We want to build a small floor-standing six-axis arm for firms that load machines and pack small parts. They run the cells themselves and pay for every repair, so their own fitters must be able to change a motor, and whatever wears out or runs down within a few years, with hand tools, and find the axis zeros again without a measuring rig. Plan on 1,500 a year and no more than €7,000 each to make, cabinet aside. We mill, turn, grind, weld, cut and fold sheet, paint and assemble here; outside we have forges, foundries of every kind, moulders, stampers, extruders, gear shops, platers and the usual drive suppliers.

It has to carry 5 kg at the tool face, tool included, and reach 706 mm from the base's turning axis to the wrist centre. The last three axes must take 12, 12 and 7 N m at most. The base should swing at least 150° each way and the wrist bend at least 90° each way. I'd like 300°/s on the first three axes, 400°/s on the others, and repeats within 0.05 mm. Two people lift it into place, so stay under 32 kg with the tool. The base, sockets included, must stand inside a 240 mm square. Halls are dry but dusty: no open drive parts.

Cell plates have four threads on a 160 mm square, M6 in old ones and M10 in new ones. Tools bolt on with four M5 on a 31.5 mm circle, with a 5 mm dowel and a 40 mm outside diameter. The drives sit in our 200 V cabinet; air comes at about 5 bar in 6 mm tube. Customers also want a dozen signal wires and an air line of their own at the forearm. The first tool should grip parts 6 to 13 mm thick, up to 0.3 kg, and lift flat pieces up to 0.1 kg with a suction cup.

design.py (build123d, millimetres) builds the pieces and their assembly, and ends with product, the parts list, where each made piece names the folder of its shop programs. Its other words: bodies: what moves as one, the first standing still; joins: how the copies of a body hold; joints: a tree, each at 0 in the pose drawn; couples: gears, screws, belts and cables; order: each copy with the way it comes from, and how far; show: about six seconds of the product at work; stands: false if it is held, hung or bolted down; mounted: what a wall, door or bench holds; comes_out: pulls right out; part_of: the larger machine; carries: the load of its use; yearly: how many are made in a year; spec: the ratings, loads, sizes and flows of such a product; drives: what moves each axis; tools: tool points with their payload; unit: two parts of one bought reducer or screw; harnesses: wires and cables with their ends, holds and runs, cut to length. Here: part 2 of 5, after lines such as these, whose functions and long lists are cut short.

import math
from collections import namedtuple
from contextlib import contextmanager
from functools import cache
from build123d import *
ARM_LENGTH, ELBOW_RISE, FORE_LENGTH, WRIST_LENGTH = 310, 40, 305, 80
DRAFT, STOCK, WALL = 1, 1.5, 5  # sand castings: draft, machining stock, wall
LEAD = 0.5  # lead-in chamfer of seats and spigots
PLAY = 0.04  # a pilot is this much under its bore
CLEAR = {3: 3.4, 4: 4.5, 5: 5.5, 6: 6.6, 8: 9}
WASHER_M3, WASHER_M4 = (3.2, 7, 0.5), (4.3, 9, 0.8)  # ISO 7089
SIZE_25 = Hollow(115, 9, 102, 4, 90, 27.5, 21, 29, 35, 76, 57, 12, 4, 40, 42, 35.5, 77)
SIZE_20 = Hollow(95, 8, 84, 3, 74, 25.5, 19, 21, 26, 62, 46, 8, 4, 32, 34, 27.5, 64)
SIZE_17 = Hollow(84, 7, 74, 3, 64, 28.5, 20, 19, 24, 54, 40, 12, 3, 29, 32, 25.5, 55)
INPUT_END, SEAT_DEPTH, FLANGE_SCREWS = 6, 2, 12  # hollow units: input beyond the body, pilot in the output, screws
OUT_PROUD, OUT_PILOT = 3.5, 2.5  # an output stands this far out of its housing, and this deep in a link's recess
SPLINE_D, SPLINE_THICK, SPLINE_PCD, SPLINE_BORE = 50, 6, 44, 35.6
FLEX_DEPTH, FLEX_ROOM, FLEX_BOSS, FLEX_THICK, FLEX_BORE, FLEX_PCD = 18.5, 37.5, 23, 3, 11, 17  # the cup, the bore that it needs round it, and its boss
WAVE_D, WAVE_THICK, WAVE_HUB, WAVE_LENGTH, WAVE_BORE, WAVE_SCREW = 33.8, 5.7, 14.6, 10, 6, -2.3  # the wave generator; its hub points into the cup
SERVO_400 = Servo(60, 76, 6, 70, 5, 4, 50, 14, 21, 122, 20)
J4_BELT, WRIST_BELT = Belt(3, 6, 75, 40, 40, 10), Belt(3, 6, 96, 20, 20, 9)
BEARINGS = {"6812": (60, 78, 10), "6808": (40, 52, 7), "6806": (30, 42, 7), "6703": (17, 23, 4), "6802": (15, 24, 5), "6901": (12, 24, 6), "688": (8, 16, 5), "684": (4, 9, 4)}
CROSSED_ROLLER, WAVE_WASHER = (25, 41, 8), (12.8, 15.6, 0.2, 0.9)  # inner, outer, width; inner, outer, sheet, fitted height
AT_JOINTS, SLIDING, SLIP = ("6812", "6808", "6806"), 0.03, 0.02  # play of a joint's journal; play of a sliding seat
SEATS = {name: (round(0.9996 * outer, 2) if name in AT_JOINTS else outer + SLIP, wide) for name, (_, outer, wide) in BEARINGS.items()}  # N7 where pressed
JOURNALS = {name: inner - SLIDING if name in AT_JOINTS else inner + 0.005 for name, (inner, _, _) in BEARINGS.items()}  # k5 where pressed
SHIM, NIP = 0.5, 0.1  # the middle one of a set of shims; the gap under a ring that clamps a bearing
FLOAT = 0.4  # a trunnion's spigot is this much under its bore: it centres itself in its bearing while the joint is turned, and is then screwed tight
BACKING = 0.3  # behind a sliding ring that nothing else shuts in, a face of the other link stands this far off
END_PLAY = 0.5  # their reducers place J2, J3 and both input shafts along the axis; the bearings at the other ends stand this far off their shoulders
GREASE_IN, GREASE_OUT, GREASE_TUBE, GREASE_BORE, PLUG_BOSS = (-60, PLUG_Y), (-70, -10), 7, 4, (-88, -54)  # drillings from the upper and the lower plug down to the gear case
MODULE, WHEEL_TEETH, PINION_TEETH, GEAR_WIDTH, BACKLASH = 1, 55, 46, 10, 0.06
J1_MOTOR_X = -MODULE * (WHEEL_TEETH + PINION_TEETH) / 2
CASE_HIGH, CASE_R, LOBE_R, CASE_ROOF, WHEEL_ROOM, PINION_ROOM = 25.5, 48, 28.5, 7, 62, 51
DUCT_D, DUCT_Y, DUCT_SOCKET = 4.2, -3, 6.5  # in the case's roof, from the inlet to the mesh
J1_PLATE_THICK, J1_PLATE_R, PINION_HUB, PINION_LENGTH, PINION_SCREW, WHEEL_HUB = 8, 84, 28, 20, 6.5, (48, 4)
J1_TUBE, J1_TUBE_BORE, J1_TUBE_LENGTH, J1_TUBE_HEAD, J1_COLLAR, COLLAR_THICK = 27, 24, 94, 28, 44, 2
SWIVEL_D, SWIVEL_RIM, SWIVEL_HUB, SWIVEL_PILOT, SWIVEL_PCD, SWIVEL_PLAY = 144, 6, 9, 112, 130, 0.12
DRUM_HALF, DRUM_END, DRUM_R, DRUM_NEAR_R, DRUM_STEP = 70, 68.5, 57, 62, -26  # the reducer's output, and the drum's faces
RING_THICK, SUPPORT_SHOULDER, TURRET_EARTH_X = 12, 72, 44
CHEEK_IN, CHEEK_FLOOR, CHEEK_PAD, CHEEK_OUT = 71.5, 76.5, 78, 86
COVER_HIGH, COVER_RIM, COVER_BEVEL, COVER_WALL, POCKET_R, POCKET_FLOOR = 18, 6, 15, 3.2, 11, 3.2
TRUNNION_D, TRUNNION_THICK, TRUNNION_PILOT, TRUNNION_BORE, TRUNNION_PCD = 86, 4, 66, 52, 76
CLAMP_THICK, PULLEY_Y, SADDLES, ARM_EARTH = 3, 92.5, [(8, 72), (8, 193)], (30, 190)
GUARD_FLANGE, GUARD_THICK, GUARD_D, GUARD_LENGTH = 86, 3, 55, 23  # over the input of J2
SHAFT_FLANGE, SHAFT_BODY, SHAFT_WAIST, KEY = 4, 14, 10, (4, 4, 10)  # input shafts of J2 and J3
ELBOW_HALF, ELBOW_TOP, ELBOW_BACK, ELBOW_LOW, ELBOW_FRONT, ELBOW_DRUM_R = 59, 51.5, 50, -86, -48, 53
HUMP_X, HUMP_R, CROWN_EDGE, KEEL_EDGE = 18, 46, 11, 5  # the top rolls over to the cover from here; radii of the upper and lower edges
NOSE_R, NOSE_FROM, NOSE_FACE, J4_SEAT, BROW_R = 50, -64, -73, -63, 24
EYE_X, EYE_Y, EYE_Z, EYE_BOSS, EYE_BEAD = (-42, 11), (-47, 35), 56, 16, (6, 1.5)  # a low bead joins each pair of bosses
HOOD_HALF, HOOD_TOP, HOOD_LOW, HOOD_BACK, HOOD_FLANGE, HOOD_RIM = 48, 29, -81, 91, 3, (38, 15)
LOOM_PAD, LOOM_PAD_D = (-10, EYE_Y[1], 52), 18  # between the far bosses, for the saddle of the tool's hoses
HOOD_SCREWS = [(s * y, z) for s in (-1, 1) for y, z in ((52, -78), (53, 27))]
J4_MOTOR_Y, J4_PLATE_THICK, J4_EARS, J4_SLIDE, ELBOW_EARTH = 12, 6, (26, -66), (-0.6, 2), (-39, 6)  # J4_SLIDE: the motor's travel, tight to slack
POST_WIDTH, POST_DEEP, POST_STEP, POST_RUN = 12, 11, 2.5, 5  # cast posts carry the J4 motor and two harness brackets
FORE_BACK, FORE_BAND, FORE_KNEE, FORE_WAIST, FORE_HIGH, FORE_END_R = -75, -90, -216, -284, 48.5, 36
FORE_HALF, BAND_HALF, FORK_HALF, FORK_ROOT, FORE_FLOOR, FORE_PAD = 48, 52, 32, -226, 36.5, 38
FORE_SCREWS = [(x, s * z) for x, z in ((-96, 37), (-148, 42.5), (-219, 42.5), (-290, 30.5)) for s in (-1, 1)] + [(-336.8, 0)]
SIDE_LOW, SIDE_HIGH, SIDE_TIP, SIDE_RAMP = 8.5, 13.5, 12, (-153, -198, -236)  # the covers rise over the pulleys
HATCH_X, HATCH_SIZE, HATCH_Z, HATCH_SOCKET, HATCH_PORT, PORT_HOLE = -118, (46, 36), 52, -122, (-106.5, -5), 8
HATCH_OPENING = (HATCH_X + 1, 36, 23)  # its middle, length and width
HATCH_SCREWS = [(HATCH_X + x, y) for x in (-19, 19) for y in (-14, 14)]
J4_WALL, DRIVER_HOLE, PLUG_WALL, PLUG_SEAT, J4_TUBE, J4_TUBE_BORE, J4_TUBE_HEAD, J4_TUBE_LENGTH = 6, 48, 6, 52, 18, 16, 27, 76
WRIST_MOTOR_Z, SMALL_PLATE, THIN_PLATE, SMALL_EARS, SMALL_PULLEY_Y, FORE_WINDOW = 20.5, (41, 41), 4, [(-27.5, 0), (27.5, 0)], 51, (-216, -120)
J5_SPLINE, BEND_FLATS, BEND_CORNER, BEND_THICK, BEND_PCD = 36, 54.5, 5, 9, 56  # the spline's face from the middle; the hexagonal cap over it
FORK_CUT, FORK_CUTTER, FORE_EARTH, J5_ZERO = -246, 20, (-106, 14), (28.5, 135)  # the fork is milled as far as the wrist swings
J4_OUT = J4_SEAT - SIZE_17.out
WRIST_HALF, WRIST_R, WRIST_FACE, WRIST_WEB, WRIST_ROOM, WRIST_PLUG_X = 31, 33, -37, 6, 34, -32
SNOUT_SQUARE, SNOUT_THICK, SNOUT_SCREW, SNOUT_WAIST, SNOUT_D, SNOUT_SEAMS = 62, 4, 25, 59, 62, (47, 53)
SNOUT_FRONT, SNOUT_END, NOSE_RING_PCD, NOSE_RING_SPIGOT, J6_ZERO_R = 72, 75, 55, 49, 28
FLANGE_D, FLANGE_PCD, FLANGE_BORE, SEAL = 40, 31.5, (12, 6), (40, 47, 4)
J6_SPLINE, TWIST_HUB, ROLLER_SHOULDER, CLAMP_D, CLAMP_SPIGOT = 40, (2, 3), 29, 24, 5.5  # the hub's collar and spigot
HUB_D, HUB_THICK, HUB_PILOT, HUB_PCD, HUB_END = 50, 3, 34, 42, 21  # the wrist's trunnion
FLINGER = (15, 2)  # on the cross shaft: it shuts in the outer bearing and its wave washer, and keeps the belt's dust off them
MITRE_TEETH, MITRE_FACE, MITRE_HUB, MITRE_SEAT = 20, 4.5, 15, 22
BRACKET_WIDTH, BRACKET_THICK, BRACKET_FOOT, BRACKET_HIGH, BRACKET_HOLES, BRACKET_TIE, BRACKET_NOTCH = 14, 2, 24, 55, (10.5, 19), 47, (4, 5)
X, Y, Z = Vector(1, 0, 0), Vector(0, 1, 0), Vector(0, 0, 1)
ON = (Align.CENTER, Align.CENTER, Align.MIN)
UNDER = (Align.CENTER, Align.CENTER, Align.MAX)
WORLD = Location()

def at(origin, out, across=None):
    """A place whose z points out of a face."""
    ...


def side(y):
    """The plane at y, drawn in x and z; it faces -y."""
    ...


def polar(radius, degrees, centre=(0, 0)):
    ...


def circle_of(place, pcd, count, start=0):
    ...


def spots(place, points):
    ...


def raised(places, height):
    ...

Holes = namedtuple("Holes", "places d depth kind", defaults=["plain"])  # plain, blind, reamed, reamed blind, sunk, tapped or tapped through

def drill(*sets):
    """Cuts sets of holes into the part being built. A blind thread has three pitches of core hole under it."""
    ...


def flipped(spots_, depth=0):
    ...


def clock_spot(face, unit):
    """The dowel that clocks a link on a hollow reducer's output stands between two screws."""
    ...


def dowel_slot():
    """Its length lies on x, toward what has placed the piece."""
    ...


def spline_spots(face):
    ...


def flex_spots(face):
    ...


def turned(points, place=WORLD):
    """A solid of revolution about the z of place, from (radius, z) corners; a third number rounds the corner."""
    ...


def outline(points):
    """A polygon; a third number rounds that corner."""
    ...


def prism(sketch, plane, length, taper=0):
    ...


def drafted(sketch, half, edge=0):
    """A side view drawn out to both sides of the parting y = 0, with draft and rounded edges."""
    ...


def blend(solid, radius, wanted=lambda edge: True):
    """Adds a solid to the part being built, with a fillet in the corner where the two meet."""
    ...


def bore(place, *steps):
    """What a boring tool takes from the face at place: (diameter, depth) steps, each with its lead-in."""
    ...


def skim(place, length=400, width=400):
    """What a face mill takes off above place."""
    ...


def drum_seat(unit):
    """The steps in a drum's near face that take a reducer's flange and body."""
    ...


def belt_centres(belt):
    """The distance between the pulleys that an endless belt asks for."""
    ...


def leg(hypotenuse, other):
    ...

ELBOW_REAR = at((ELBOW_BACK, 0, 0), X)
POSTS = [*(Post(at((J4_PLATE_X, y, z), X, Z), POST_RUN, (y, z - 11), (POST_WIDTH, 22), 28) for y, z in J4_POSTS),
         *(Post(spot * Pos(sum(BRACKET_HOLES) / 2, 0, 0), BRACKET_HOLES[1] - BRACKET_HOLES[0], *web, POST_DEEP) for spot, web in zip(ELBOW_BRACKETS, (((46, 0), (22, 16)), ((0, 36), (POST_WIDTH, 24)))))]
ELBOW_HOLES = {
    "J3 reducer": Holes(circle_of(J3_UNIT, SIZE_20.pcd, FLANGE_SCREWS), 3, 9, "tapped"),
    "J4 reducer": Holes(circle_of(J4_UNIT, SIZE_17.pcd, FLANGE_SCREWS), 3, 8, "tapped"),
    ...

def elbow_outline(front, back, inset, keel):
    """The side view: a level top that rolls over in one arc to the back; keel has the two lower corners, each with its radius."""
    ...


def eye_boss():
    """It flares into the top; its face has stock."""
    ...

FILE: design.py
@cache
def elbow_outside():
    back, end = ELBOW_BACK + STOCK + 1, DRUM_END + STOCK
    with BuildPart() as elbow:
        add(prism(elbow_outline(ELBOW_FRONT - 4, HUMP_X + HUMP_R, 0, [(-14, ELBOW_LOW - 1, 20), (ELBOW_FRONT - 4, -52, 0)]), side(0), ELBOW_HALF, DRAFT))
        rim = elbow.faces().sort_by(Axis.Y)[0].edges()
        fillet([e for e in rim if e.center().Z > HOOD_TOP or e.center().X > ELBOW_BACK], CROWN_EDGE)
        fillet([e for e in elbow.faces().sort_by(Axis.Y)[0].edges() if e.center().Z < -60], KEEL_EDGE)
        mirror(about=Plane.XZ)
        add(drafted(outline([(ELBOW_FRONT, 70), (back, 70), (back, -110), (ELBOW_FRONT, -110)]), ELBOW_HALF + 5), mode=Mode.INTERSECT)
        blend(turned([(0, -end), (ELBOW_DRUM_R - 0.6, -end), (ELBOW_DRUM_R + 0.6, 0), (ELBOW_DRUM_R - 0.6, end), (0, end)], at((-0.5, 0, -ELBOW_RISE), -Y)), 3)
        with BuildPart():  # the box runs out into the round nose, and keeps a flat brow over it
            for x, half, top, brow, low, chin in ((ELBOW_FRONT + 1.2, ELBOW_HALF - 0.1, ELBOW_TOP - 0.1, CROWN_EDGE + 0.3, ELBOW_TOP, 14), (NOSE_FROM, NOSE_R + 0.6, NOSE_R + 1, BROW_R, NOSE_R + 0.6, NOSE_R - 3)):
                with BuildSketch(Plane.YZ.offset(x)):
                    add(outline([(0, top), (half, top - 1.1, brow), (half, 1.1 - low, chin), (0, -low)]))
            loft(ruled=True)
            mirror(about=Plane.XZ)
            add(drafted(outline([(NOSE_FROM + 0.1, 70), (0, 70), (0, -70), (NOSE_FROM + 0.1, -70)]), ELBOW_HALF + 5), mode=Mode.INTERSECT)
        with BuildPart():
            add(turned([(0, -NOSE_FROM - 2), (NOSE_R, -NOSE_FROM - 2, 1.5), (NOSE_R, -NOSE_FACE + 5), (0, -NOSE_FACE + 5)], at((0, 0, 0), -X)))
            add(drafted(outline([(NOSE_FACE - STOCK - 1, 70), (0, 70), (0, -70), (NOSE_FACE - STOCK - 1, -70)]), ELBOW_HALF), mode=Mode.INTERSECT)
        with Locations(*ELBOW_HOLES["eye"].places):
            add(eye_boss())
        with Locations(Pos(*LOOM_PAD) * Pos(0, 0, STOCK)):
            Cone(LOOM_PAD_D / 2 + 0.5, LOOM_PAD_D / 2, WALL - 1, align=UNDER)
        wide, high = EYE_BEAD
        for x in EYE_X:
            bead = outline([(x - wide / 2 - 3, ELBOW_TOP - 3), (x - wide / 2, ELBOW_TOP + high, 2), (x + wide / 2, ELBOW_TOP + high, 2), (x + wide / 2 + 3, ELBOW_TOP - 3)])
            add(prism(bead, side(EYE_Y[1]), EYE_Y[1] - EYE_Y[0]))
        add(drafted(outline([(NOSE_FACE + 1, NOSE_R - 2), (NOSE_FROM + 1, NOSE_R - 2), (NOSE_FROM + 1, NOSE_R + 3), (NOSE_FACE + 1, NOSE_R + 3)]), 4))  # zero mark
    return elbow.part


@cache
def elbow_room():
    half, seat = ELBOW_HALF - WALL, DRUM_HALF - SIZE_20.out
    with BuildPart() as room:
        add(prism(elbow_outline(ELBOW_FRONT + 2, ELBOW_BACK - 6, WALL + 0.5, [(-12, ELBOW_LOW + 5.5, 15), (ELBOW_FRONT + 2, -48, 10)]), side(half), 2 * half))
        fillet([e for e in room.edges() if abs(e.center().Y) > half - 0.1 and e.center().Z > HOOD_TOP], CROWN_EDGE - WALL)
        with Locations(at((0, half, -ELBOW_RISE), -Y)):
            Cylinder(ELBOW_DRUM_R - WALL - 1, 2 * half, align=ON)
        with BuildSketch(Plane.YZ.offset(30)):  # rear opening
            with Locations((0, -22)):
                RectangleRounded(2 * HOOD_HALF - 5, 112, 10)
        extrude(amount=ELBOW_BACK - 22)
        with Locations(at((0, -seat + 13, -ELBOW_RISE), -Y)):  # boss of the J3 reducer
            Cylinder(SIZE_20.flange / 2 + 3, 22, align=ON, mode=Mode.SUBTRACT)
        with Locations(*[at((ELBOW_BACK, y, z), -X) for y, z in HOOD_SCREWS]):
            Cylinder(6, 13, align=ON, mode=Mode.SUBTRACT)
        with BuildSketch(Plane.YZ.offset(ELBOW_BACK - 9)):  # lug for the earth wire
            with Locations((ELBOW_EARTH[0] - 7, ELBOW_EARTH[1])):
                SlotCenterToCenter(14, 11)
        extrude(amount=20, mode=Mode.SUBTRACT)
        with Locations(*ELBOW_HOLES["eye"].places):
            Cylinder(EYE_BOSS / 2 - 0.5, 23, align=UNDER, mode=Mode.SUBTRACT)
        add(turned([(0, -DRUM_HALF - 6), (34, -DRUM_HALF - 6), (34, 0), (SIZE_20.body / 2 - 2, 0), (SIZE_20.body / 2 - 2, seat + STOCK), (SIZE_20.flange / 2 - 1.5, seat + STOCK),
                    (SIZE_20.flange / 2 - 1.5, DRUM_HALF + 6), (0, DRUM_HALF + 6)], at((0, 0, -ELBOW_RISE), -Y)))
        add(turned([(0, 40), (37, 40), (37, 50), (SIZE_17.body / 2 - 2, 53), (SIZE_17.body / 2 - 2, -J4_SEAT + STOCK), (SIZE_17.flange / 2 - 1.5, -J4_SEAT + STOCK),
                    (SIZE_17.flange / 2 - 1.5, -NOSE_FACE + 8), (0, -NOSE_FACE + 8)], at((0, 0, 0), -X)))
        for post in POSTS:
            with BuildSketch(Plane(post.face).offset(STOCK)):
                SlotCenterToCenter(post.run, POST_WIDTH)
            extrude(amount=-STOCK - post.deep, mode=Mode.SUBTRACT)
            with Locations(at((post.face.position.X - POST_STEP, *post.web_at), X)):
                Box(*post.web, post.deep - POST_STEP, align=UNDER, mode=Mode.SUBTRACT)
    return room.part


def make_elbow():
    with BuildPart() as elbow:
        add(elbow_outside())
        add(elbow_room(), mode=Mode.SUBTRACT)
        for face in (ELBOW_REAR, at((NOSE_FACE, 0, 0), -X), Pos(0, 0, EYE_Z), at((0, DRUM_END, 0), Y), at((0, -DRUM_END, 0), -Y)):
            add(skim(face), mode=Mode.SUBTRACT)
        add(bore(at((0, -DRUM_END, -ELBOW_RISE), -Y), *drum_seat(SIZE_20)), mode=Mode.SUBTRACT)
        add(bore(at((0, DRUM_END, -ELBOW_RISE), Y), SEATS["6812"], (SUPPORT_SHOULDER, 17)), mode=Mode.SUBTRACT)
        add(bore(at((NOSE_FACE, 0, 0), -X), (SIZE_17.flange + 1, J4_SEAT - NOSE_FACE), (SIZE_17.body, J4_SEAT - NOSE_FACE + 12)), mode=Mode.SUBTRACT)
        for post in POSTS:
            add(skim(post.face, post.run + POST_WIDTH + 1, POST_WIDTH + 1), mode=Mode.SUBTRACT)
        add(skim(Pos(*LOOM_PAD), LOOM_PAD_D + 1, LOOM_PAD_D + 1), mode=Mode.SUBTRACT)
        drill(*ELBOW_HOLES.values())
    return elbow.part


HOOD_HOLES = {"screw": Holes([at((ELBOW_BACK, y, z), -X) for y, z in HOOD_SCREWS], CLEAR[4], HOOD_FLANGE)}


def hood(inset):
    """The elbow cover's dome: round over the top, with bevels along its lower edges."""
    half, low, start = HOOD_HALF + 1 - inset, HOOD_LOW - 1 + inset, ELBOW_BACK - STOCK - bool(inset)
    bevel = 18 - 0.6 * inset
    with BuildPart() as dome:
        add(prism(outline([(-half, 60), (-half, low + bevel, 6), (-half + bevel, low, 6), (half - bevel, low, 6), (half, low + bevel, 6), (half, 60)]), Plane.YZ.offset(start), 50, 2 * DRAFT))
        with BuildPart(mode=Mode.INTERSECT):
            profile = [(start - 12, HOOD_TOP + 5 - inset), (HOOD_BACK - 4 - inset, HOOD_TOP - 3 - inset, 44 - inset), (HOOD_BACK + 1 - inset, low + 1, 24 - inset), (start - 12, low - 2)]
            crown = add(prism(outline(profile), side(half + 0.5), 2 * half + 1))
            fillet([e for e in crown.edges() if abs(e.center().Y) > half and e.center().X > start - 11.9], 9 - inset)
    return dome.part


@cache
def elbow_cover_casting():
    with BuildPart() as cover:
        with BuildSketch(Plane.YZ.offset(ELBOW_BACK - STOCK)):
            add(outline([(s * ELBOW_HALF, z, r) for s in (1, -1) for z, r in ((ELBOW_LOW, 6), HOOD_RIM)[::s]]))
        extrude(amount=HOOD_FLANGE + STOCK, taper=3 * DRAFT)
        add(hood(0))
        add(hood(COVER_WALL + 0.3), mode=Mode.SUBTRACT)
    return cover.part


def make_elbow_cover():
    with BuildPart() as cover:
        add(elbow_cover_casting())
        add(skim(at((ELBOW_BACK, 0, 0), -X)), mode=Mode.SUBTRACT)
        drill(*HOOD_HOLES.values())
    return cover.part


# ================================================================ Forearm
WRIST_MOTOR_X = leg(belt_centres(WRIST_BELT), WRIST_MOTOR_Z) - FORE_LENGTH
SMALL_MOTORS = [at((WRIST_MOTOR_X, way * FORE_PAD, -way * WRIST_MOTOR_Z), way * Y) for way in (-1, 1)]  # J5, J6
J5_PAD, J5_SET = (at((-FORE_LENGTH, -y, 0), -Y) for y in (FORE_PAD, J5_SPLINE))
J5_HUB = at((-FORE_LENGTH, FORE_PAD, 0), Y)
FORE_BRACKET = at((FORE_WINDOW[1] - BRACKET_FOOT - 5, FORE_PAD + BRACKET_THICK, -11), -Y)
J4_DEEP = FORE_BACK - J4_OUT
FORE_SEAT = (at((FORE_BACK, 0, 0), X), (SIZE_17.body + 2, J4_DEEP - OUT_PILOT), (SIZE_17.face + PLAY, J4_DEEP), (J4_TUBE_HEAD, J4_DEEP + J4_WALL + 2))
WASHER_SEAT_R = (SIZE_17.out_pcd + WASHER_M3[1]) / 2 + 0.2
PLUG_FRONT, PLUG_BACK = at((FORK_ROOT, 0, 0), -X), at((FORK_ROOT + PLUG_WALL, 0, 0), X)  # the plug's head and barbs bear on these two milled seats
FORE_HOLES = {
    "near cover": Holes([at((x, -FORE_HALF, z), -Y) for x, z in FORE_SCREWS], 4, 7, "tapped"),
    "far cover": Holes([at((x, FORE_HALF, z), Y) for x, z in FORE_SCREWS], 4, 7, "tapped"),
    "output": Holes(circle_of(at((J4_OUT, 0, 0), X), SIZE_17.out_pcd, SIZE_17.out_n), CLEAR[3], J4_WALL + 2),
    "cap": Holes(circle_of(J5_PAD, BEND_PCD, 6, 30), 3, FORE_PAD - FORK_HALF, "tapped through"),
    "trunnion": Holes(circle_of(J5_HUB, HUB_PCD, 4, 45), 3, 6, "tapped through"),
    "J5 plate": Holes(spots(SMALL_MOTORS[0], SMALL_EARS), 4, 7, "tapped"),
    "J6 plate": Holes(spots(SMALL_MOTORS[1], SMALL_EARS), 4, 7, "tapped"),
    "bracket": Holes([at((FORE_BRACKET.position.X + x, FORE_PAD, FORE_BRACKET.position.Z), Y) for x in BRACKET_HOLES], 4, 7, "tapped through"),
    "hatch": Holes(spots(Pos(0, 0, HATCH_Z), HATCH_SCREWS), 3, HATCH_Z - FORE_HIGH + WALL + 0.5, "tapped through"),
    "dowel": Holes(flipped(clock_spot(at((J4_OUT, 0, 0), -X), SIZE_17)), 3, J4_WALL + 2, "reamed"),
    "earth": Holes([at((FORE_EARTH[0], FORE_PAD, FORE_EARTH[1]), Y)], 4, 7, "tapped through"),
    "zero": Holes([at((-FORE_LENGTH, FORE_FLOOR, 0), Y) * Pos(*polar(*J5_ZERO))], 3, WALL, "reamed"),
}


def fore_outline(inset=0.0, back=FORE_BAND):
    """The forearm's side view: parallel to the knee, tapering to the waist, and round about J5."""
    high, end = FORE_HIGH - inset, FORE_END_R - inset
    shift = inset * math.tan(math.atan2(FORE_HIGH - FORE_END_R, FORE_KNEE - FORE_WAIST) / 2)
    top = [(back, high), (FORE_KNEE + shift, high), (FORE_WAIST + shift, end), (-FORE_LENGTH, end)]
    with BuildSketch() as sketch:
        with BuildLine():
            ThreePointArc(top[-1], (-FORE_LENGTH - end, 0), (-FORE_LENGTH, -end))
            Polyline(*[(x, -z) for x, z in top[::-1]], *top)
        make_face()
        for x, radius in ((FORE_KNEE, 60 - inset), (FORE_WAIST, 80 + inset)):
            fillet(sketch.vertices().filter_by_position(Axis.X, x - 1, x + 1), radius)
    return sketch.sketch


def fore_pocket():
    with BuildSketch() as pocket:
        add(fore_outline(WALL, FORE_BAND - 3))
        with Locations(*FORE_SCREWS):
            Circle(4.1, mode=Mode.SUBTRACT)
    return pocket.sketch


def bend_outline(room=0.0):
    """The hexagon of the cap over the J5 reducer; a flat clears the boss of the cover's front screw."""
    with BuildSketch() as sketch:
        RegularPolygon(BEND_FLATS / 2 + room, 6, major_radius=False, rotation=30)
        fillet(sketch.vertices(), BEND_CORNER + room)
    return sketch.sketch


def fore_pads(way):
    with BuildSketch() as pads:
        if way > 0:
            with Locations((-FORE_LENGTH, 0)):
                Circle(HUB_D / 2)
        with Locations(*[(WRIST_MOTOR_X + x, -way * WRIST_MOTOR_Z) for x, _ in SMALL_EARS]):
            RectangleRounded(10, 16, 4)
        if way > 0:
            with Locations((FORE_BRACKET.position.X + 14, FORE_BRACKET.position.Z)):
                RectangleRounded(18, 14, 4)
            with Locations(FORE_EARTH):
                Circle(6)
    return pads.sketch


def fork(root, half, corner):
    with BuildSketch() as gap:
        with Locations((root - 80, 0)):
            RectangleRounded(160, 2 * half, corner)
    return prism(gap.sketch, Plane.XY.offset(-60), 120)


@cache
def forearm_outside():
    with BuildPart() as fore:
        add(drafted(fore_outline(-0.4, FORE_BAND + 2), FORE_HALF + STOCK))
        with BuildPart():  # the band behind the covers
            band = add(drafted(outline([(FORE_BAND, -FORE_HIGH), (FORE_BACK + STOCK + 1, -FORE_HIGH), (FORE_BACK + STOCK + 1, FORE_HIGH), (FORE_BAND, FORE_HIGH)]), BAND_HALF))
            fillet([e for e in band.edges() if abs(e.center().Y) > BAND_HALF - 0.1 and e.length < 20], 4)
        add(drafted(outline([(HATCH_X + s * (HATCH_SIZE[0] / 2 + 1), z) for s, z in ((-1, 45), (1, 45), (1, HATCH_Z + STOCK), (-1, HATCH_Z + STOCK))]), HATCH_SIZE[1] / 2 + 1))
        add(drafted(outline([(FORE_BACK + STOCK + 1, FORE_HIGH - 2), (FORE_BACK + STOCK + 1, NOSE_R + 3), (FORE_BACK - 7, NOSE_R + 3, 2), (FORE_BACK - 7, FORE_HIGH - 2)]), 4))  # zero mark
        add(fork(FORK_ROOT, FORK_HALF - STOCK, 4), mode=Mode.SUBTRACT)
        with Locations(PLUG_FRONT):  # stock under the plug's head
            Cylinder(PLUG_SEAT / 2, STOCK, align=ON)
    return fore.part


@cache
def forearm_room():
    inner, back = FORE_HIGH - WALL, J4_OUT - J4_WALL
    with BuildPart() as room:
        for way in (-1, 1):
            add(prism(fore_pocket(), side(way * FORE_FLOOR), -way * 16))
        add(prism(outline([(FORK_ROOT + PLUG_WALL, -inner + 0.5, 4), (back, -inner + 0.5, 4), (back, inner - 0.5, 4), (FORK_ROOT + PLUG_WALL, inner - 0.5, 4)]), side(FORK_HALF - 0.5), 2 * FORK_HALF - 1))
        with BuildSketch(side(FORE_FLOOR + 1)):  # windows for motors and plugs
            with Locations((sum(FORE_WINDOW) / 2, 0)):
                RectangleRounded(FORE_WINDOW[1] - FORE_WINDOW[0], 2 * inner - 2, 3)
            with Locations(*FORE_SCREWS[2:4]):
                Circle(4.6, mode=Mode.SUBTRACT)
        extrude(amount=2 * FORE_FLOOR + 2)
        with BuildSketch(side(FORE_FLOOR)):  # a ledge in the far window carries the harness bracket
            with Locations((FORE_WINDOW[1], FORE_BRACKET.position.Z)):
                RectangleRounded(2 * BRACKET_FOOT, BRACKET_WIDTH + 6, 4)
        extrude(amount=WALL, mode=Mode.SUBTRACT)
        with Locations(J5_PAD * Pos(0, 0, STOCK)):
            Cylinder(FORE_END_R - WALL + 1, FORE_PAD + STOCK - FORE_FLOOR, align=UNDER, mode=Mode.SUBTRACT)
        for way, motor in zip((-1, 1), SMALL_MOTORS):
            z = motor.position.Z
            for x, _ in SMALL_EARS:  # ledges for the motor plates' screws
                ledge = [(WRIST_MOTOR_X + x + dx, dz, 2) for dx, dz in ((-5, z + way * 9), (5, z + way * 9), (5, -way * (inner + 3)), (-5, -way * (inner + 3)))]
                add(prism(outline(ledge), side(way * FORE_FLOOR), way * 10), mode=Mode.SUBTRACT)
            add(prism(fore_pads(way), side(way * FORE_FLOOR), -way * (FORE_PAD + STOCK - FORE_FLOOR)), mode=Mode.SUBTRACT)
            with Locations(at((-FORE_LENGTH, way * (FORK_HALF - 2), 0), way * Y)):
                Cylinder((SPLINE_D if way < 0 else HUB_PILOT) / 2 - 2, 14, align=ON)
        with Locations(at((back, 0, 0), -X)):  # stock under the screw heads
            Cylinder(WASHER_SEAT_R, STOCK, align=ON, mode=Mode.SUBTRACT)
        add(turned([(0, back - 3), (J4_TUBE_HEAD / 2 - 2, back - 3), (J4_TUBE_HEAD / 2 - 2, J4_OUT + OUT_PILOT + STOCK), (SIZE_17.body / 2 - 1, J4_OUT + OUT_PILOT + STOCK), (SIZE_17.body / 2 - 1, FORE_BACK + 8), (0, FORE_BACK + 8)], at((0, 0, 0), X)))
        with Locations(PLUG_BACK):  # stock under the plug's barbs
            Cylinder(PLUG_SEAT / 2, STOCK, align=ON, mode=Mode.SUBTRACT)
        with Locations(at((FORK_ROOT - 2, 0, 0), X)):  # the driver reaches the J4 screws through here
            Cylinder(DRIVER_HOLE / 2 - 2, 10, align=ON)
        with BuildSketch(Plane.XY.offset(inner - 2)):
            with Locations((HATCH_OPENING[0], 0)):
                RectangleRounded(*HATCH_OPENING[1:], 7)
        extrude(amount=18)
    return room.part


def make_forearm():
    with BuildPart() as fore:
        add(forearm_outside())
        add(forearm_room(), mode=Mode.SUBTRACT)
        for way in (-1, 1):
            add(skim(at((FORE_BAND - 0.5 - 150, way * FORE_HALF, 0), way * Y), 300, 200), mode=Mode.SUBTRACT)
            add(prism(fore_pads(way), side(way * FORE_PAD), -way * 3), mode=Mode.SUBTRACT)
        for face in (at((FORE_BACK, 0, 0), X), Pos(HATCH_X, 0, HATCH_Z)):
            add(skim(face), mode=Mode.SUBTRACT)
        add(fork(FORK_CUT, FORK_HALF, FORK_CUTTER / 2), mode=Mode.SUBTRACT)
        add(bore(*FORE_SEAT), mode=Mode.SUBTRACT)
        with Locations(at((J4_OUT - J4_WALL, 0, 0), -X)):
            Cylinder(WASHER_SEAT_R, 3, align=ON, mode=Mode.SUBTRACT)
        with Locations(PLUG_FRONT, PLUG_BACK):
            Cylinder(PLUG_SEAT / 2, 3, align=ON, mode=Mode.SUBTRACT)
        drill(Holes([PLUG_FRONT], DRIVER_HOLE, PLUG_WALL))
        add(prism(bend_outline(0.25), Plane(J5_PAD), FORE_HALF - FORE_PAD), mode=Mode.SUBTRACT)
        add(bore(J5_PAD, (SPLINE_D + SLIP, 7)), mode=Mode.SUBTRACT)
        add(bore(J5_HUB, (HUB_PILOT, 7)), mode=Mode.SUBTRACT)
        drill(*FORE_HOLES.values())
    return fore.part


SIDE_HOLES = {"screw": Holes([at((x, z, 0), -Z) for x, z in FORE_SCREWS], CLEAR[4], COVER_WALL)}


def fore_dome(inset):
    start = -STOCK - bool(inset)
    with BuildPart() as dome:
        with BuildSketch(Plane.XY.offset(start)) as rim:
            add(fore_outline(0.5 + inset, FORE_BAND - 1.2 - inset))
            fillet(rim.vertices().group_by(Axis.X)[-1], 6 - inset)
        extrude(amount=SIDE_HIGH + 2 - start, taper=6 * DRAFT)
        crown = [(FORE_BAND + 5, SIDE_LOW - inset), (SIDE_RAMP[0], SIDE_LOW - inset, 30), (SIDE_RAMP[1], SIDE_HIGH - inset, 30), (SIDE_RAMP[2], SIDE_HIGH - inset, 60), (-360, SIDE_TIP - inset), (-360, 30), (FORE_BAND + 5, 30)]
        add(prism(outline(crown), side(60), 120), mode=Mode.SUBTRACT)
        if not inset:
            fillet([e for e in dome.edges() if min(v.Z for v in e.vertices()) > SIDE_LOW - 0.1 and not (e.length > 60 and abs(e.center().Y) < 1 and -250 < e.center().X < -120)], 3.5)
    return dome.part


@cache
def forearm_cover_casting():
    pockets = [(x - 1.5 * (z == 0) + 2 * (x > -100), z + math.copysign(1.5, z) * (0 < abs(z) and x < -100)) for x, z in FORE_SCREWS]
    with BuildPart() as hollow:
        add(fore_dome(COVER_WALL))
        with Locations(*[(*p, -STOCK - 2) for p in pockets]):
            Cone(9, 10, 16, align=ON, mode=Mode.SUBTRACT)
    with BuildPart() as cover:
        add(fore_dome(0))
        with Locations((*FORE_SCREWS[-1], -STOCK)):  # an ear round the screw at the tip
            Cone(5.7, 5.3, STOCK + COVER_WALL, align=ON)
        add(hollow.part, mode=Mode.SUBTRACT)
        with Locations(*[(*p, COVER_WALL) for p in pockets]):
            Cone(6, 6.8, SIDE_HIGH, align=ON, mode=Mode.SUBTRACT)
    return cover.part


def make_forearm_cover():
    with BuildPart() as cover:
        add(forearm_cover_casting())
        add(skim(at((-200, 0, 0), -Z)), mode=Mode.SUBTRACT)
        drill(*SIDE_HOLES.values())
    return cover.part


# ================================================================ Turned pieces: (radius, z) corners, shared with the lathe
def shank(d):
    return (d - PLAY) / 2


SWIVEL_SPIGOT = (SWIVEL_PILOT - SWIVEL_PLAY) / 2
SWIVEL_PROFILE = [(SIZE_25.shaft / 2 - 2.5, -SEAT_DEPTH + 0.5), (shank(SIZE_25.seat) - LEAD, -SEAT_DEPTH + 0.5), (shank(SIZE_25.seat), -SEAT_DEPTH + 1), (shank(SIZE_25.seat), 0), (SWIVEL_D / 2, 0), (SWIVEL_D / 2, SWIVEL_RIM),
                  (SWIVEL_SPIGOT, SWIVEL_RIM), (SWIVEL_SPIGOT, SWIVEL_HUB - LEAD), (SWIVEL_SPIGOT - LEAD, SWIVEL_HUB), (SIZE_25.shaft / 2 - 2.5, SWIVEL_HUB)]
TURRET_BRACKET = Location((0, 0, SWIVEL_HUB), (0, 0, 135)) * Pos(31, 0, 0)
SWIVEL_HOLES = {
    "output": Holes(circle_of(Pos(0, 0, SWIVEL_HUB), SIZE_25.out_pcd, SIZE_25.out_n), CLEAR[4], SWIVEL_HUB),
    "turret": Holes(circle_of(Pos(0, 0, SWIVEL_RIM), SWIVEL_PCD, 8, 22.5), CLEAR[5], SWIVEL_RIM),
    "bracket": Holes(spots(TURRET_BRACKET, [(x, 0) for x in BRACKET_HOLES]), 4, SWIVEL_HUB, "tapped through"),
    "earth": Holes([Pos(TURRET_EARTH_X, 0, SWIVEL_HUB)], 4, SWIVEL_HUB, "tapped through"),  # under the turret's cover
    "turret dowel": Holes(circle_of(Pos(0, 0, SWIVEL_RIM), SWIVEL_PCD, 1), 4, SWIVEL_RIM, "reamed"),
}


SWIVEL_SLOT = Rot(0, 0, 180 / SIZE_25.out_n) * Pos(SIZE_25.out_pcd / 2, 0, SWIVEL_HUB)


def make_swivel_flange():
    with BuildPart() as flange:
        add(turned(SWIVEL_PROFILE))
        add(prism(dowel_slot(), Plane(SWIVEL_SLOT), -SWIVEL_HUB), mode=Mode.SUBTRACT)
        drill(*SWIVEL_HOLES.values())
    return flange.part


def tube_profile(d, inner, length, *head):
    return [(inner / 2 + 0.5, 0), *head, (d / 2, length), (inner / 2 + 0.5, length), (inner / 2, length - 0.5), (inner / 2, 0.5)]


# Each tube is pressed in and has a collar that is shut in: that of J1 by the motor's flange, that of J4 between forearm and reducer.
J1_TIGHT, J4_TIGHT, J4_COLLAR = J1_TUBE_HEAD / 2 + 0.04, J4_TUBE_HEAD / 2 + 0.04, SIZE_17.seat / 2 - 0.05
J1_TUBE_PROFILE = tube_profile(J1_TUBE, J1_TUBE_BORE, J1_TUBE_LENGTH, (J1_COLLAR / 2, 0), (J1_COLLAR / 2, COLLAR_THICK), (J1_TIGHT, COLLAR_THICK), (J1_TIGHT, J1_PLATE_THICK - 1), (J1_TUBE / 2, J1_PLATE_THICK))
J4_TUBE_PROFILE = tube_profile(J4_TUBE, J4_TUBE_BORE, J4_TUBE_LENGTH, (J4_TIGHT - 0.3, 0), (J4_TIGHT, 0.6), (J4_TIGHT, J4_WALL), (J4_COLLAR, J4_WALL), (J4_COLLAR, J4_WALL + 1.5), (J4_TUBE / 2, J4_WALL + 1.5))


def make_base_tube():  # lines the spinning bore of J1
    with BuildPart() as tube:
        add(turned(J1_TUBE_PROFILE))
    return tube.part


def make_roll_tube():  # lines the spinning bore of J4
    with BuildPart() as tube:
        add(turned(J4_TUBE_PROFILE))
    return tube.part

def gear_outline(teeth):
    """Involute spur teeth, 20 degrees; a tooth stands on +x."""
    pitch_r = MODULE * teeth / 2
    base_r, root_r, tip_r = pitch_r * math.cos(math.radians(20)), pitch_r - 1.25 * MODULE, pitch_r + MODULE

    def half(r):
        roll = math.acos(min(base_r / r, 1))
        return math.degrees((math.pi * MODULE / 2 - BACKLASH) / (2 * pitch_r) + math.tan(math.radians(20)) - math.radians(20) - math.tan(roll) + roll)

    with BuildSketch() as sketch:
        with BuildLine():
            for k in range(teeth):
                mid, flank = 360 * k / teeth, (root_r, pitch_r, tip_r)
                ThreePointArc(*(polar(r, mid - half(r)) for r in flank))
                Line(polar(tip_r, mid - half(tip_r)), polar(tip_r, mid + half(tip_r)))
                ThreePointArc(*(polar(r, mid + half(r)) for r in flank[::-1]))
                Line(polar(root_r, mid + half(root_r)), polar(root_r, mid + 360 / teeth - half(root_r)))
        make_face()
    return sketch.sketch


WHEEL_TIP, PINION_TIP = (MODULE * (n + 2) / 2 for n in (WHEEL_TEETH, PINION_TEETH))
WHEEL_PILOT = SIZE_25.end / 2 + 0.01
WHEEL_TOP = GEAR_WIDTH + WHEEL_HUB[1]
WHEEL_PROFILE = [(SIZE_25.bore / 2, 0), (WHEEL_TIP, 0), (WHEEL_TIP, GEAR_WIDTH), (WHEEL_HUB[0] / 2, GEAR_WIDTH), (WHEEL_HUB[0] / 2, WHEEL_TOP),
                 (WHEEL_PILOT + LEAD, WHEEL_TOP), (WHEEL_PILOT, WHEEL_TOP - LEAD), (WHEEL_PILOT, WHEEL_TOP - SEAT_DEPTH), (SIZE_25.bore / 2, WHEEL_TOP - SEAT_DEPTH)]
WHEEL_HOLES = {"screw": Holes(circle_of(at((0, 0, 0), -Z), SIZE_25.end_pcd, 6), CLEAR[3], WHEEL_TOP - SEAT_DEPTH)}
PINION_BORE = SERVO_400.shaft / 2 + 0.01
PINION_PROFILE = [(PINION_BORE + LEAD, 0), (PINION_HUB / 2, 0), (PINION_HUB / 2, PINION_LENGTH - GEAR_WIDTH), (PINION_TIP, PINION_LENGTH - GEAR_WIDTH), (PINION_TIP, PINION_LENGTH), (PINION_BORE, PINION_LENGTH), (PINION_BORE, LEAD)]
PINION_HOLES = {"set screw": Holes([at((PINION_HUB / 2, 0, PINION_SCREW), X)], 4, PINION_HUB / 2 - 8, "tapped through")}
MOTOR_KEY, MOTOR_KEY_TOP = 5, 9  # DIN 6885 key of the 14 mm shafts


def make_swivel_wheel():
    with BuildPart() as wheel:
        add(turned([(r + 1 if r == WHEEL_TIP else r, z) for r, z in WHEEL_PROFILE]))
        add(prism(gear_outline(WHEEL_TEETH), Plane.XY.offset(-1), WHEEL_TOP + 2), mode=Mode.INTERSECT)
        drill(*WHEEL_HOLES.values())
    return wheel.part


def make_swivel_pinion():
    with BuildPart() as pinion:
        add(turned([(r + 1 if r == PINION_TIP else r, z) for r, z in PINION_PROFILE]))
        add(prism(gear_outline(PINION_TEETH), Plane.XY.offset(-1), PINION_LENGTH + 2), mode=Mode.INTERSECT)
        Box(MOTOR_KEY_TOP + 0.3, MOTOR_KEY + 0.02, PINION_LENGTH, align=(Align.MIN, Align.CENTER, Align.MIN), mode=Mode.SUBTRACT)
        drill(*PINION_HOLES.values())
    return pinion.part


# The trunnions and centring rings lie with their flange on z = 0 and their spigot below.
CHEEK_WEB = CHEEK_PAD - DRUM_HALF
TRUNNION_STEP = DRUM_END + END_PLAY - CHEEK_PAD
TRUNNION_END, JOURNAL, SPIGOT = DRUM_END - BEARINGS["6812"][2] - CHEEK_PAD, JOURNALS["6812"] / 2, (TRUNNION_PILOT - FLOAT) / 2
TRUNNION_PROFILE = [(TRUNNION_BORE / 2 + 1, TRUNNION_END), (JOURNAL - LEAD, TRUNNION_END), (JOURNAL, TRUNNION_END + LEAD), (JOURNAL, TRUNNION_STEP), (SPIGOT - LEAD, TRUNNION_STEP), (SPIGOT, TRUNNION_STEP + LEAD),
                    (SPIGOT, 0), (TRUNNION_D / 2, 0), (TRUNNION_D / 2, TRUNNION_THICK), (TRUNNION_BORE / 2 + 6, TRUNNION_THICK), (TRUNNION_BORE / 2 + 2, 1), (TRUNNION_BORE / 2, -4), (TRUNNION_BORE / 2, TRUNNION_END + 1)]
TRUNNION_HOLES = {
    "screw": Holes(circle_of(Pos(0, 0, TRUNNION_THICK), TRUNNION_PCD, 6), CLEAR[4], TRUNNION_THICK),
    "jacking": Holes(circle_of(Pos(0, 0, TRUNNION_THICK), TRUNNION_PCD, 2, 30), 4, TRUNNION_THICK, "tapped through"),
}


def make_trunnion():  # its flared bore leads the harness
    with BuildPart() as trunnion:
        add(turned(TRUNNION_PROFILE))
        drill(*TRUNNION_HOLES.values())
    return trunnion.part


def centring_profile(unit):
    outer, wide = SEATS["6901"]
    end, pilot, rim, floor = -CHEEK_WEB - SEAT_DEPTH + 0.5, shank(unit.seat), unit.out_pcd / 2 + 4.5, CLAMP_THICK - wide - END_PLAY
    return [(outer / 2 - 1.5, end), (pilot - LEAD, end), (pilot, end + LEAD), (pilot, 0), (rim, 0), (rim, CLAMP_THICK), (outer / 2 + LEAD, CLAMP_THICK), (outer / 2, CLAMP_THICK - LEAD), (outer / 2, floor), (outer / 2 - 1.5, floor)]


def centring_holes(unit):
    return {"screw": Holes(circle_of(Pos(0, 0, CLAMP_THICK), unit.out_pcd, unit.out_n), CLEAR[4], CLAMP_THICK)}


def centring_ring(unit):
    """Centres the cheek on the reducer's output, takes the screw heads and carries the input shaft's outer bearing, which floats in it."""
    with BuildPart() as ring:
        add(turned(centring_profile(unit)))
        drill(*centring_holes(unit).values())
    return ring.part


def make_shoulder_ring():
    return centring_ring(SIZE_25)


def make_elbow_ring():
    return centring_ring(SIZE_20)


def shaft_reach(unit):
    """From the reducer's input end to the middle of the pulley."""
    return unit.depth + INPUT_END + unit.out + PULLEY_Y - DRUM_HALF


def shaft_profile(unit):
    seat, mid = JOURNALS["6901"] / 2, shaft_reach(unit)
    shoulder, end = mid - PULLEY_Y + CHEEK_PAD + CLAMP_THICK - BEARINGS["6901"][2], mid + 6.5
    body, waist, root = SHAFT_BODY / 2, SHAFT_WAIST / 2, 5 + (unit.bore - SHAFT_BODY) / 2
    return [(0, -SHAFT_FLANGE), (unit.end / 2, -SHAFT_FLANGE), (unit.end / 2, 0), (shank(unit.bore), 0), (shank(unit.bore), 5), (body, root), (waist, root + 5),
            (waist, shoulder - 7), (body, shoulder - 2), (body, shoulder), (seat, shoulder), (seat, end - LEAD), (seat - LEAD, end), (0, end)]


def shaft_holes(unit):
    return {"screw": Holes(circle_of(at((0, 0, -SHAFT_FLANGE), -Z), unit.end_pcd, 6), CLEAR[3], SHAFT_FLANGE)}


KEY_SEAT = BEARINGS["6901"][0] / 2 - 2.5  # DIN 6885


def input_shaft(unit):
    """Screwed to the reducer's input, it passes back through the hollow unit to the pulley; its waist yields to a slight offset of its two seats."""
    with BuildPart() as shaft:
        add(turned(shaft_profile(unit)))
        with BuildSketch(Plane(at((KEY_SEAT, 0, shaft_reach(unit)), X, Z))):
            SlotOverall(KEY[2], KEY[0])
        extrude(amount=4, mode=Mode.SUBTRACT)
        drill(*shaft_holes(unit).values())
    return shaft.part


def make_shoulder_shaft():
    return input_shaft(SIZE_25)


def make_elbow_shaft():
    return input_shaft(SIZE_20)


GUARD_PROFILE = [(DRIVER_HOLE / 2 + 1, 0), (GUARD_FLANGE / 2, 0), (GUARD_FLANGE / 2, GUARD_THICK), (GUARD_D / 2, GUARD_THICK), (GUARD_D / 2, GUARD_LENGTH - LEAD), (GUARD_D / 2 - LEAD, GUARD_LENGTH), (DRIVER_HOLE / 2 + LEAD, GUARD_LENGTH),
                 (DRIVER_HOLE / 2, GUARD_LENGTH - LEAD), (DRIVER_HOLE / 2, GUARD_LENGTH - PLUG_WALL), (DRIVER_HOLE / 2 + 1, GUARD_LENGTH - PLUG_WALL)]
GUARD_HOLES = {"screw": Holes(circle_of(Pos(0, 0, GUARD_THICK), SIZE_25.cover_pcd, 3), CLEAR[4], GUARD_THICK)}


def make_shaft_guard():  # with its plug it keeps the harness off the spinning input of J2
    with BuildPart() as guard:
        add(turned(GUARD_PROFILE))
        drill(*GUARD_HOLES.values())
    return guard.part


HUB_LOW, HUB_STEP, SMALL_SEAT, SMALL_WIDE = HUB_END - FORE_PAD, WRIST_HALF - FORE_PAD, SEATS["688"][0] / 2, SEATS["688"][1]
HUB_SPIGOT, HUB_BORE, HUB_FLOOR = (HUB_PILOT - FLOAT) / 2, 12.5, HUB_THICK - SMALL_WIDE - WAVE_WASHER[3]
HUB_PROFILE = [(SMALL_SEAT + LEAD, HUB_LOW), (JOURNALS["6806"] / 2 - LEAD, HUB_LOW), (JOURNALS["6806"] / 2, HUB_LOW + LEAD), (JOURNALS["6806"] / 2, HUB_STEP), (HUB_SPIGOT - LEAD, HUB_STEP), (HUB_SPIGOT, HUB_STEP + LEAD),
               (HUB_SPIGOT, 0), (HUB_D / 2, 0), (HUB_D / 2, HUB_THICK), (SMALL_SEAT + LEAD, HUB_THICK), (SMALL_SEAT, HUB_THICK - LEAD), (SMALL_SEAT, HUB_FLOOR), (HUB_BORE / 2, HUB_FLOOR),
               (HUB_BORE / 2, HUB_LOW + SMALL_WIDE), (SMALL_SEAT, HUB_LOW + SMALL_WIDE), (SMALL_SEAT, HUB_LOW + LEAD)]
HUB_HOLES = {
    "screw": Holes(circle_of(Pos(0, 0, HUB_THICK), HUB_PCD, 4, 45), CLEAR[3], HUB_THICK),
    "jacking": Holes(circle_of(Pos(0, 0, HUB_THICK), HUB_PCD, 2, 90), 3, HUB_THICK, "tapped through"),
}


def make_wrist_trunnion():  # it places the wrist and the cross shaft; a wave washer under the outer bearing holds the inner one on its shoulder
    with BuildPart() as hub:
        add(turned(HUB_PROFILE))
        drill(*HUB_HOLES.values())
    return hub.part


CROSS_R, CROSS_FROM, CROSS_TO, COLLAR = JOURNALS["688"] / 2, 8, SMALL_PULLEY_Y + WRIST_BELT.face / 2, (FORE_PAD + HUB_THICK, SMALL_PULLEY_Y - WRIST_BELT.face / 2)
CROSS_PROFILE = [(0, CROSS_FROM), (CROSS_R - LEAD, CROSS_FROM), (CROSS_R, CROSS_FROM + LEAD), (CROSS_R, COLLAR[0]), (5, COLLAR[0]), (5, COLLAR[0] + BACKING),
                 (FLINGER[0] / 2, COLLAR[0] + BACKING), (FLINGER[0] / 2, COLLAR[0] + FLINGER[1]), (5, COLLAR[0] + FLINGER[1]), (5, COLLAR[1]), (CROSS_R, COLLAR[1]), (CROSS_R, CROSS_TO - LEAD), (CROSS_R - LEAD, CROSS_TO), (0, CROSS_TO)]
MITRE_SCREW, FLAT_DEPTH = 16, 0.5
CROSS_FLATS = (MITRE_SCREW, SMALL_PULLEY_Y)


def make_cross_shaft():  # on the J5 axis, from the J6 belt to the mitre gears; z is measured from the wrist centre
    with BuildPart() as shaft:
        add(turned(CROSS_PROFILE))
        with Locations(*[(CROSS_R - FLAT_DEPTH + 1, 0, z) for z in CROSS_FLATS]):
            Box(2, 10, 6, mode=Mode.SUBTRACT)
    return shaft.part


# The clamp, the sleeve and the two shafts of the wrist's reducers are drawn in a set's coordinates.
CLAMP_LOW, TIP_WIDE = FLEX_THICK - FLEX_DEPTH, BEARINGS["684"][2]
CLAMP_TOP, CLAMP_END, CLAMP_BORE, TIP_SEAT = CLAMP_LOW + CLAMP_THICK, CLAMP_LOW - CLAMP_SPIGOT, 7.5, SEATS["684"][0] / 2
TIP_FLOOR, CLAMP_PILOT = CLAMP_TOP - TIP_WIDE - 0.2, (FLEX_BORE - SLIP) / 2
CLAMP_PROFILE = [(CLAMP_BORE / 2, CLAMP_END), (CLAMP_PILOT - LEAD, CLAMP_END), (CLAMP_PILOT, CLAMP_END + LEAD), (CLAMP_PILOT, CLAMP_LOW), (CLAMP_D / 2 - LEAD, CLAMP_LOW), (CLAMP_D / 2, CLAMP_LOW + LEAD),
                 (CLAMP_D / 2, CLAMP_TOP), (TIP_SEAT + LEAD, CLAMP_TOP), (TIP_SEAT, CLAMP_TOP - LEAD), (TIP_SEAT, TIP_FLOOR), (CLAMP_BORE / 2, TIP_FLOOR)]
CLAMP_HOLES = {"screw": Holes(flex_spots(Pos(0, 0, CLAMP_TOP)), CLEAR[4], CLAMP_THICK)}


def make_cup_clamp():  # centres a reducer's cup on its link, takes the screw heads and carries the tip of the input shaft
    with BuildPart() as clamp:
        add(turned(CLAMP_PROFILE))
        drill(*CLAMP_HOLES.values())
    return clamp.part


SLEEVE_STEP, SLEEVE_END, SLEEVE_R = WRIST_HALF + SHIM - J5_SPLINE, WRIST_HALF - BEARINGS["6808"][2] - J5_SPLINE, JOURNALS["6808"] / 2
SLEEVE_PROFILE = [(FLEX_ROOM / 2, SLEEVE_END), (SLEEVE_R - LEAD, SLEEVE_END), (SLEEVE_R, SLEEVE_END + LEAD), (SLEEVE_R, SLEEVE_STEP), (SPLINE_D / 2 - LEAD, SLEEVE_STEP), (SPLINE_D / 2, SLEEVE_STEP + LEAD), (SPLINE_D / 2, 0), (FLEX_ROOM / 2, 0)]
SLEEVE_HOLES = {"spline": Holes(spline_spots(WORLD), 3, -SLEEVE_STEP, "tapped through")}


def make_bend_sleeve():  # the wrist's near journal, round the cup of J5; it shares the cheek's bore with the spline
    with BuildPart() as sleeve:
        add(turned(SLEEVE_PROFILE))
        drill(*SLEEVE_HOLES.values())
    return sleeve.part


WAVE_SEAT, BEND_BEARING, BEND_PULLEY = (WAVE_BORE - 0.01) / 2, WAVE_THICK + 0.6, SMALL_PULLEY_Y - J5_SPLINE
TWIST_BEARING, TWIST_COLLAR = J6_SPLINE - MITRE_SEAT, J6_SPLINE - HUB_END
# (radius, up to z): the tip in the cup's clamp and the seat of the wave generator; then shoulder, bearing and pulley, or neck, bearing, collar and mitre gear
WAVE_STEPS = [(JOURNALS["684"] / 2, CLAMP_TOP), (WAVE_SEAT, WAVE_THICK)]
BEND_STEPS = [*WAVE_STEPS, (9.5, BEND_BEARING), (JOURNALS["6703"] / 2, BEND_PULLEY - WRIST_BELT.face / 2), (WAVE_SEAT, BEND_PULLEY + WRIST_BELT.face / 2)]
TWIST_STEPS = [*WAVE_STEPS, (5, TWIST_BEARING - BEARINGS["6802"][2]), (JOURNALS["6802"] / 2, TWIST_BEARING), (8.5, TWIST_COLLAR), (CROSS_R, J6_SPLINE - CROSS_FROM)]
WAVE_FLATS = [at((WAVE_SEAT, 0, WAVE_SCREW), X, Z), at((0, WAVE_SEAT, WAVE_SCREW), Y, Z)]
BEND_SHAFT_FLATS, TWIST_SHAFT_FLATS = ([*WAVE_FLATS, at((r, 0, z), X, Z)] for r, z in ((WAVE_SEAT, BEND_PULLEY), (CROSS_R, J6_SPLINE - MITRE_SCREW)))


def wave_shaft_profile(steps):
    starts = [CLAMP_TOP - TIP_WIDE, *(z for _, z in steps)]
    (tip, low), *between, (last, high) = [corner for (r, finish), start in zip(steps, starts) for corner in ((r, start), (r, finish))]
    return [(0, low), (tip - LEAD, low), (tip, low + LEAD), *between, (last, high - LEAD), (last - LEAD, high), (0, high)]


def wave_shaft(steps, flats):
    with BuildPart() as shaft:
        add(turned(wave_shaft_profile(steps)))
        with Locations(*raised(flats, -FLAT_DEPTH)):
            Box(6, 10, 2, align=ON, mode=Mode.SUBTRACT)
    return shaft.part


def make_bend_shaft():
    return wave_shaft(BEND_STEPS, BEND_SHAFT_FLATS)


def make_twist_shaft():  # its bearing is clamped in the wrist housing, and the mitre gear is shimmed against its collar
    return wave_shaft(TWIST_STEPS, TWIST_SHAFT_FLATS)


# The wrist's nose and all in it are turned about z, which is the distance from the wrist centre along J6.
J6_OUT = J6_SPLINE + FLEX_DEPTH
ROLLER_BACK, FLANGE_BACK = J6_OUT + TWIST_HUB[0], J6_OUT + sum(TWIST_HUB)
ROLLER_FRONT, ROLLER_SEAT, ROLLER_JOURNAL = ROLLER_BACK + CROSSED_ROLLER[2], (CROSSED_ROLLER[1] + SLIP) / 2, (CROSSED_ROLLER[0] - SLIP) / 2
SNOUT_BACK, SNOUT_CORNER, SPLINE_SEAT = -WRIST_FACE, 43, (SPLINE_D + SLIP) / 2
SNOUT_PROFILE = [(SPLINE_SEAT + LEAD, SNOUT_BACK - 2), (SNOUT_WAIST / 2 - LEAD, SNOUT_BACK - 2), (shank(SNOUT_WAIST), SNOUT_BACK - 2 + LEAD), (shank(SNOUT_WAIST), SNOUT_BACK), (SNOUT_CORNER, SNOUT_BACK),
                 (SNOUT_CORNER, SNOUT_BACK + SNOUT_THICK), (SNOUT_WAIST / 2, SNOUT_BACK + SNOUT_THICK), *((SNOUT_WAIST / 2 - deep, z + along) for z in SNOUT_SEAMS for deep, along in ((0, -1), (0.5, 0), (0, 1))),
                 (SNOUT_D / 2, 61), (SNOUT_D / 2, SNOUT_FRONT), (NOSE_RING_SPIGOT / 2, SNOUT_FRONT), (NOSE_RING_SPIGOT / 2, ROLLER_FRONT - NIP), (ROLLER_SEAT + LEAD, ROLLER_FRONT - NIP), (ROLLER_SEAT, ROLLER_FRONT - NIP - LEAD),
                 (ROLLER_SEAT, ROLLER_BACK), (FLEX_ROOM / 2, ROLLER_BACK), (FLEX_ROOM / 2, J6_SPLINE), (SPLINE_SEAT, J6_SPLINE), (SPLINE_SEAT, SNOUT_BACK - 2 + LEAD)]
SNOUT_SCREWS = [(x, y) for x in (-SNOUT_SCREW, SNOUT_SCREW) for y in (-SNOUT_SCREW, SNOUT_SCREW)]
J6_SET = at((0, 0, J6_SPLINE), -Z)
SNOUT_HOLES = {
    "housing": Holes(spots(at((0, 0, SNOUT_BACK), -Z), SNOUT_SCREWS), CLEAR[4], SNOUT_THICK),
    "spline": Holes(spline_spots(J6_SET), 3, 7, "tapped"),
    "ring": Holes(circle_of(Pos(0, 0, SNOUT_FRONT), NOSE_RING_PCD, 6), 3, 6, "tapped"),
}


def snout_square():
    with BuildSketch() as square:
        RectangleRounded(SNOUT_SQUARE, SNOUT_SQUARE, 5)
    return square.sketch


def make_wrist_nose():  # the housing of the J6 reducer and of the flange's bearing
    with BuildPart() as nose:
        add(turned(SNOUT_PROFILE))
        with BuildSketch(Plane.XY.offset(SNOUT_BACK)):
            Circle(SNOUT_CORNER + 1)
            add(snout_square(), mode=Mode.SUBTRACT)
        extrude(amount=SNOUT_THICK, mode=Mode.SUBTRACT)
        drill(*SNOUT_HOLES.values())
    return nose.part


SEAL_BACK = SNOUT_END - SEAL[2]
NOSE_RING_PROFILE = [(FLEX_ROOM / 2, ROLLER_FRONT), (shank(NOSE_RING_SPIGOT) - LEAD, ROLLER_FRONT), (shank(NOSE_RING_SPIGOT), ROLLER_FRONT + LEAD), (shank(NOSE_RING_SPIGOT), SNOUT_FRONT + NIP),
                     (SNOUT_D / 2, SNOUT_FRONT + NIP), (SNOUT_D / 2, SNOUT_END - LEAD), (SNOUT_D / 2 - LEAD, SNOUT_END), (SEAL[1] / 2 + LEAD, SNOUT_END), (SEAL[1] / 2, SNOUT_END - LEAD),
                     (SEAL[1] / 2, SEAL_BACK), (FLANGE_D / 2 + 1, SEAL_BACK), (FLANGE_D / 2 + 1, SEAL_BACK - 1), (FLEX_ROOM / 2, SEAL_BACK - 1)]
NOSE_RING_HOLES = {
    "screw": Holes(circle_of(Pos(0, 0, SNOUT_END), NOSE_RING_PCD, 6), CLEAR[3], SNOUT_END - SNOUT_FRONT - NIP),
    "zero": Holes([Pos(0, J6_ZERO_R, SNOUT_END)], 2, 1, "sunk"),  # at the home pose the flange's dowel hole stands beside this mark
}


def make_nose_ring():  # clamps the outer ring of the flange's bearing, and holds the seal
    with BuildPart() as clamp:
        add(turned(NOSE_RING_PROFILE))
        drill(*NOSE_RING_HOLES.values())
    return clamp.part


TWIST_HUB_PROFILE = [(FLEX_BORE / 2 + LEAD, J6_OUT), (FLEX_BOSS / 2, J6_OUT), (FLEX_BOSS / 2, J6_OUT + 0.5), (ROLLER_SHOULDER / 2, J6_OUT + 0.5), (ROLLER_SHOULDER / 2, ROLLER_BACK), (ROLLER_JOURNAL, ROLLER_BACK),
                     (ROLLER_JOURNAL, FLANGE_BACK - LEAD), (ROLLER_JOURNAL - LEAD, FLANGE_BACK), (FLEX_BORE / 2, FLANGE_BACK), (FLEX_BORE / 2, J6_OUT + LEAD)]
TWIST_HUB_HOLES = {"screw": Holes(flex_spots(at((0, 0, J6_OUT), -Z)), CLEAR[4], sum(TWIST_HUB))}


def make_twist_hub():  # lies between cup and tool flange; the cup's screws close the two on the bearing's inner ring and its shim
    with BuildPart() as hub:
        add(turned(TWIST_HUB_PROFILE))
        drill(*TWIST_HUB_HOLES.values())
    return hub.part


FLANGE_NECK, FLANGE_STEP = FLEX_ROOM / 2 - 0.5, SEAL_BACK - 0.5
FLANGE_PROFILE = [(0, FLANGE_BACK), (ROLLER_JOURNAL - LEAD, FLANGE_BACK), (ROLLER_JOURNAL, FLANGE_BACK + LEAD), (ROLLER_JOURNAL, ROLLER_FRONT + SHIM),
                  (FLANGE_NECK, ROLLER_FRONT + SHIM), (FLANGE_NECK, FLANGE_STEP), (FLANGE_D / 2 - LEAD, FLANGE_STEP), (FLANGE_D / 2, FLANGE_STEP + LEAD), (FLANGE_D / 2, WRIST_LENGTH - LEAD), (FLANGE_D / 2 - LEAD, WRIST_LENGTH), (0, WRIST_LENGTH)]
FLANGE_FACE, FLANGE_REAR = Pos(0, 0, WRIST_LENGTH), at((0, 0, FLANGE_BACK), -Z)
FLANGE_HOLES = {  # all are blind, to keep the grease in
    "cup": Holes(flex_spots(FLANGE_REAR), 4, 6, "tapped"),
    "tool": Holes(circle_of(FLANGE_FACE, FLANGE_PCD, 4, 45), 5, 7, "tapped"),
    "dowel": Holes(circle_of(FLANGE_FACE, FLANGE_PCD, 1, 90), 5, 6, "reamed blind"),
}


def make_tool_flange():
    with BuildPart() as flange:
        add(turned(FLANGE_PROFILE))
        add(bore(FLANGE_FACE, FLANGE_BORE), mode=Mode.SUBTRACT)
        drill(*FLANGE_HOLES.values())
    return flange.part


# ================================================================ Milled pieces
CASE_SCREWS = [polar(SIZE_25.cover_pcd / 2, a) for a in (60, 120, 240, 300)]
CASE_DOWELS = [polar(SIZE_25.cover_pcd / 2, a) for a in (90, 270)]
CASE_SLOT, CASE_DOWEL_DEPTH = at((*CASE_DOWELS[1], 0), -Z, Y), 8
CASE_TOP, DUCT = Pos(0, 0, CASE_HIGH + SEAT_DEPTH), at((J1_MOTOR_X - LOBE_R, DUCT_Y, CASE_HIGH - CASE_ROOF / 2), -X, Z)
CASE_HOLES = {
    "screw": Holes(spots(at((0, 0, 0), -Z), CASE_SCREWS), CLEAR[4], CASE_HIGH),
    "dowel": Holes([at((*CASE_DOWELS[0], 0), -Z)], 4, CASE_DOWEL_DEPTH, "reamed blind"),
    "inlet": Holes(spots(CASE_TOP, [GREASE_IN]), GREASE_TUBE, DUCT_SOCKET, "sunk"),
    "vent": Holes(spots(CASE_TOP, [GREASE_OUT]), GREASE_TUBE, CASE_ROOF + SEAT_DEPTH),
    "duct": Holes([DUCT], DUCT_D, LOBE_R - J1_MOTOR_X - WHEEL_ROOM / 2 + 1),
    "duct plug": Holes([DUCT], 5, 7, "tapped"),
}
J1_MOTOR = Pos(J1_MOTOR_X, 0, 0)
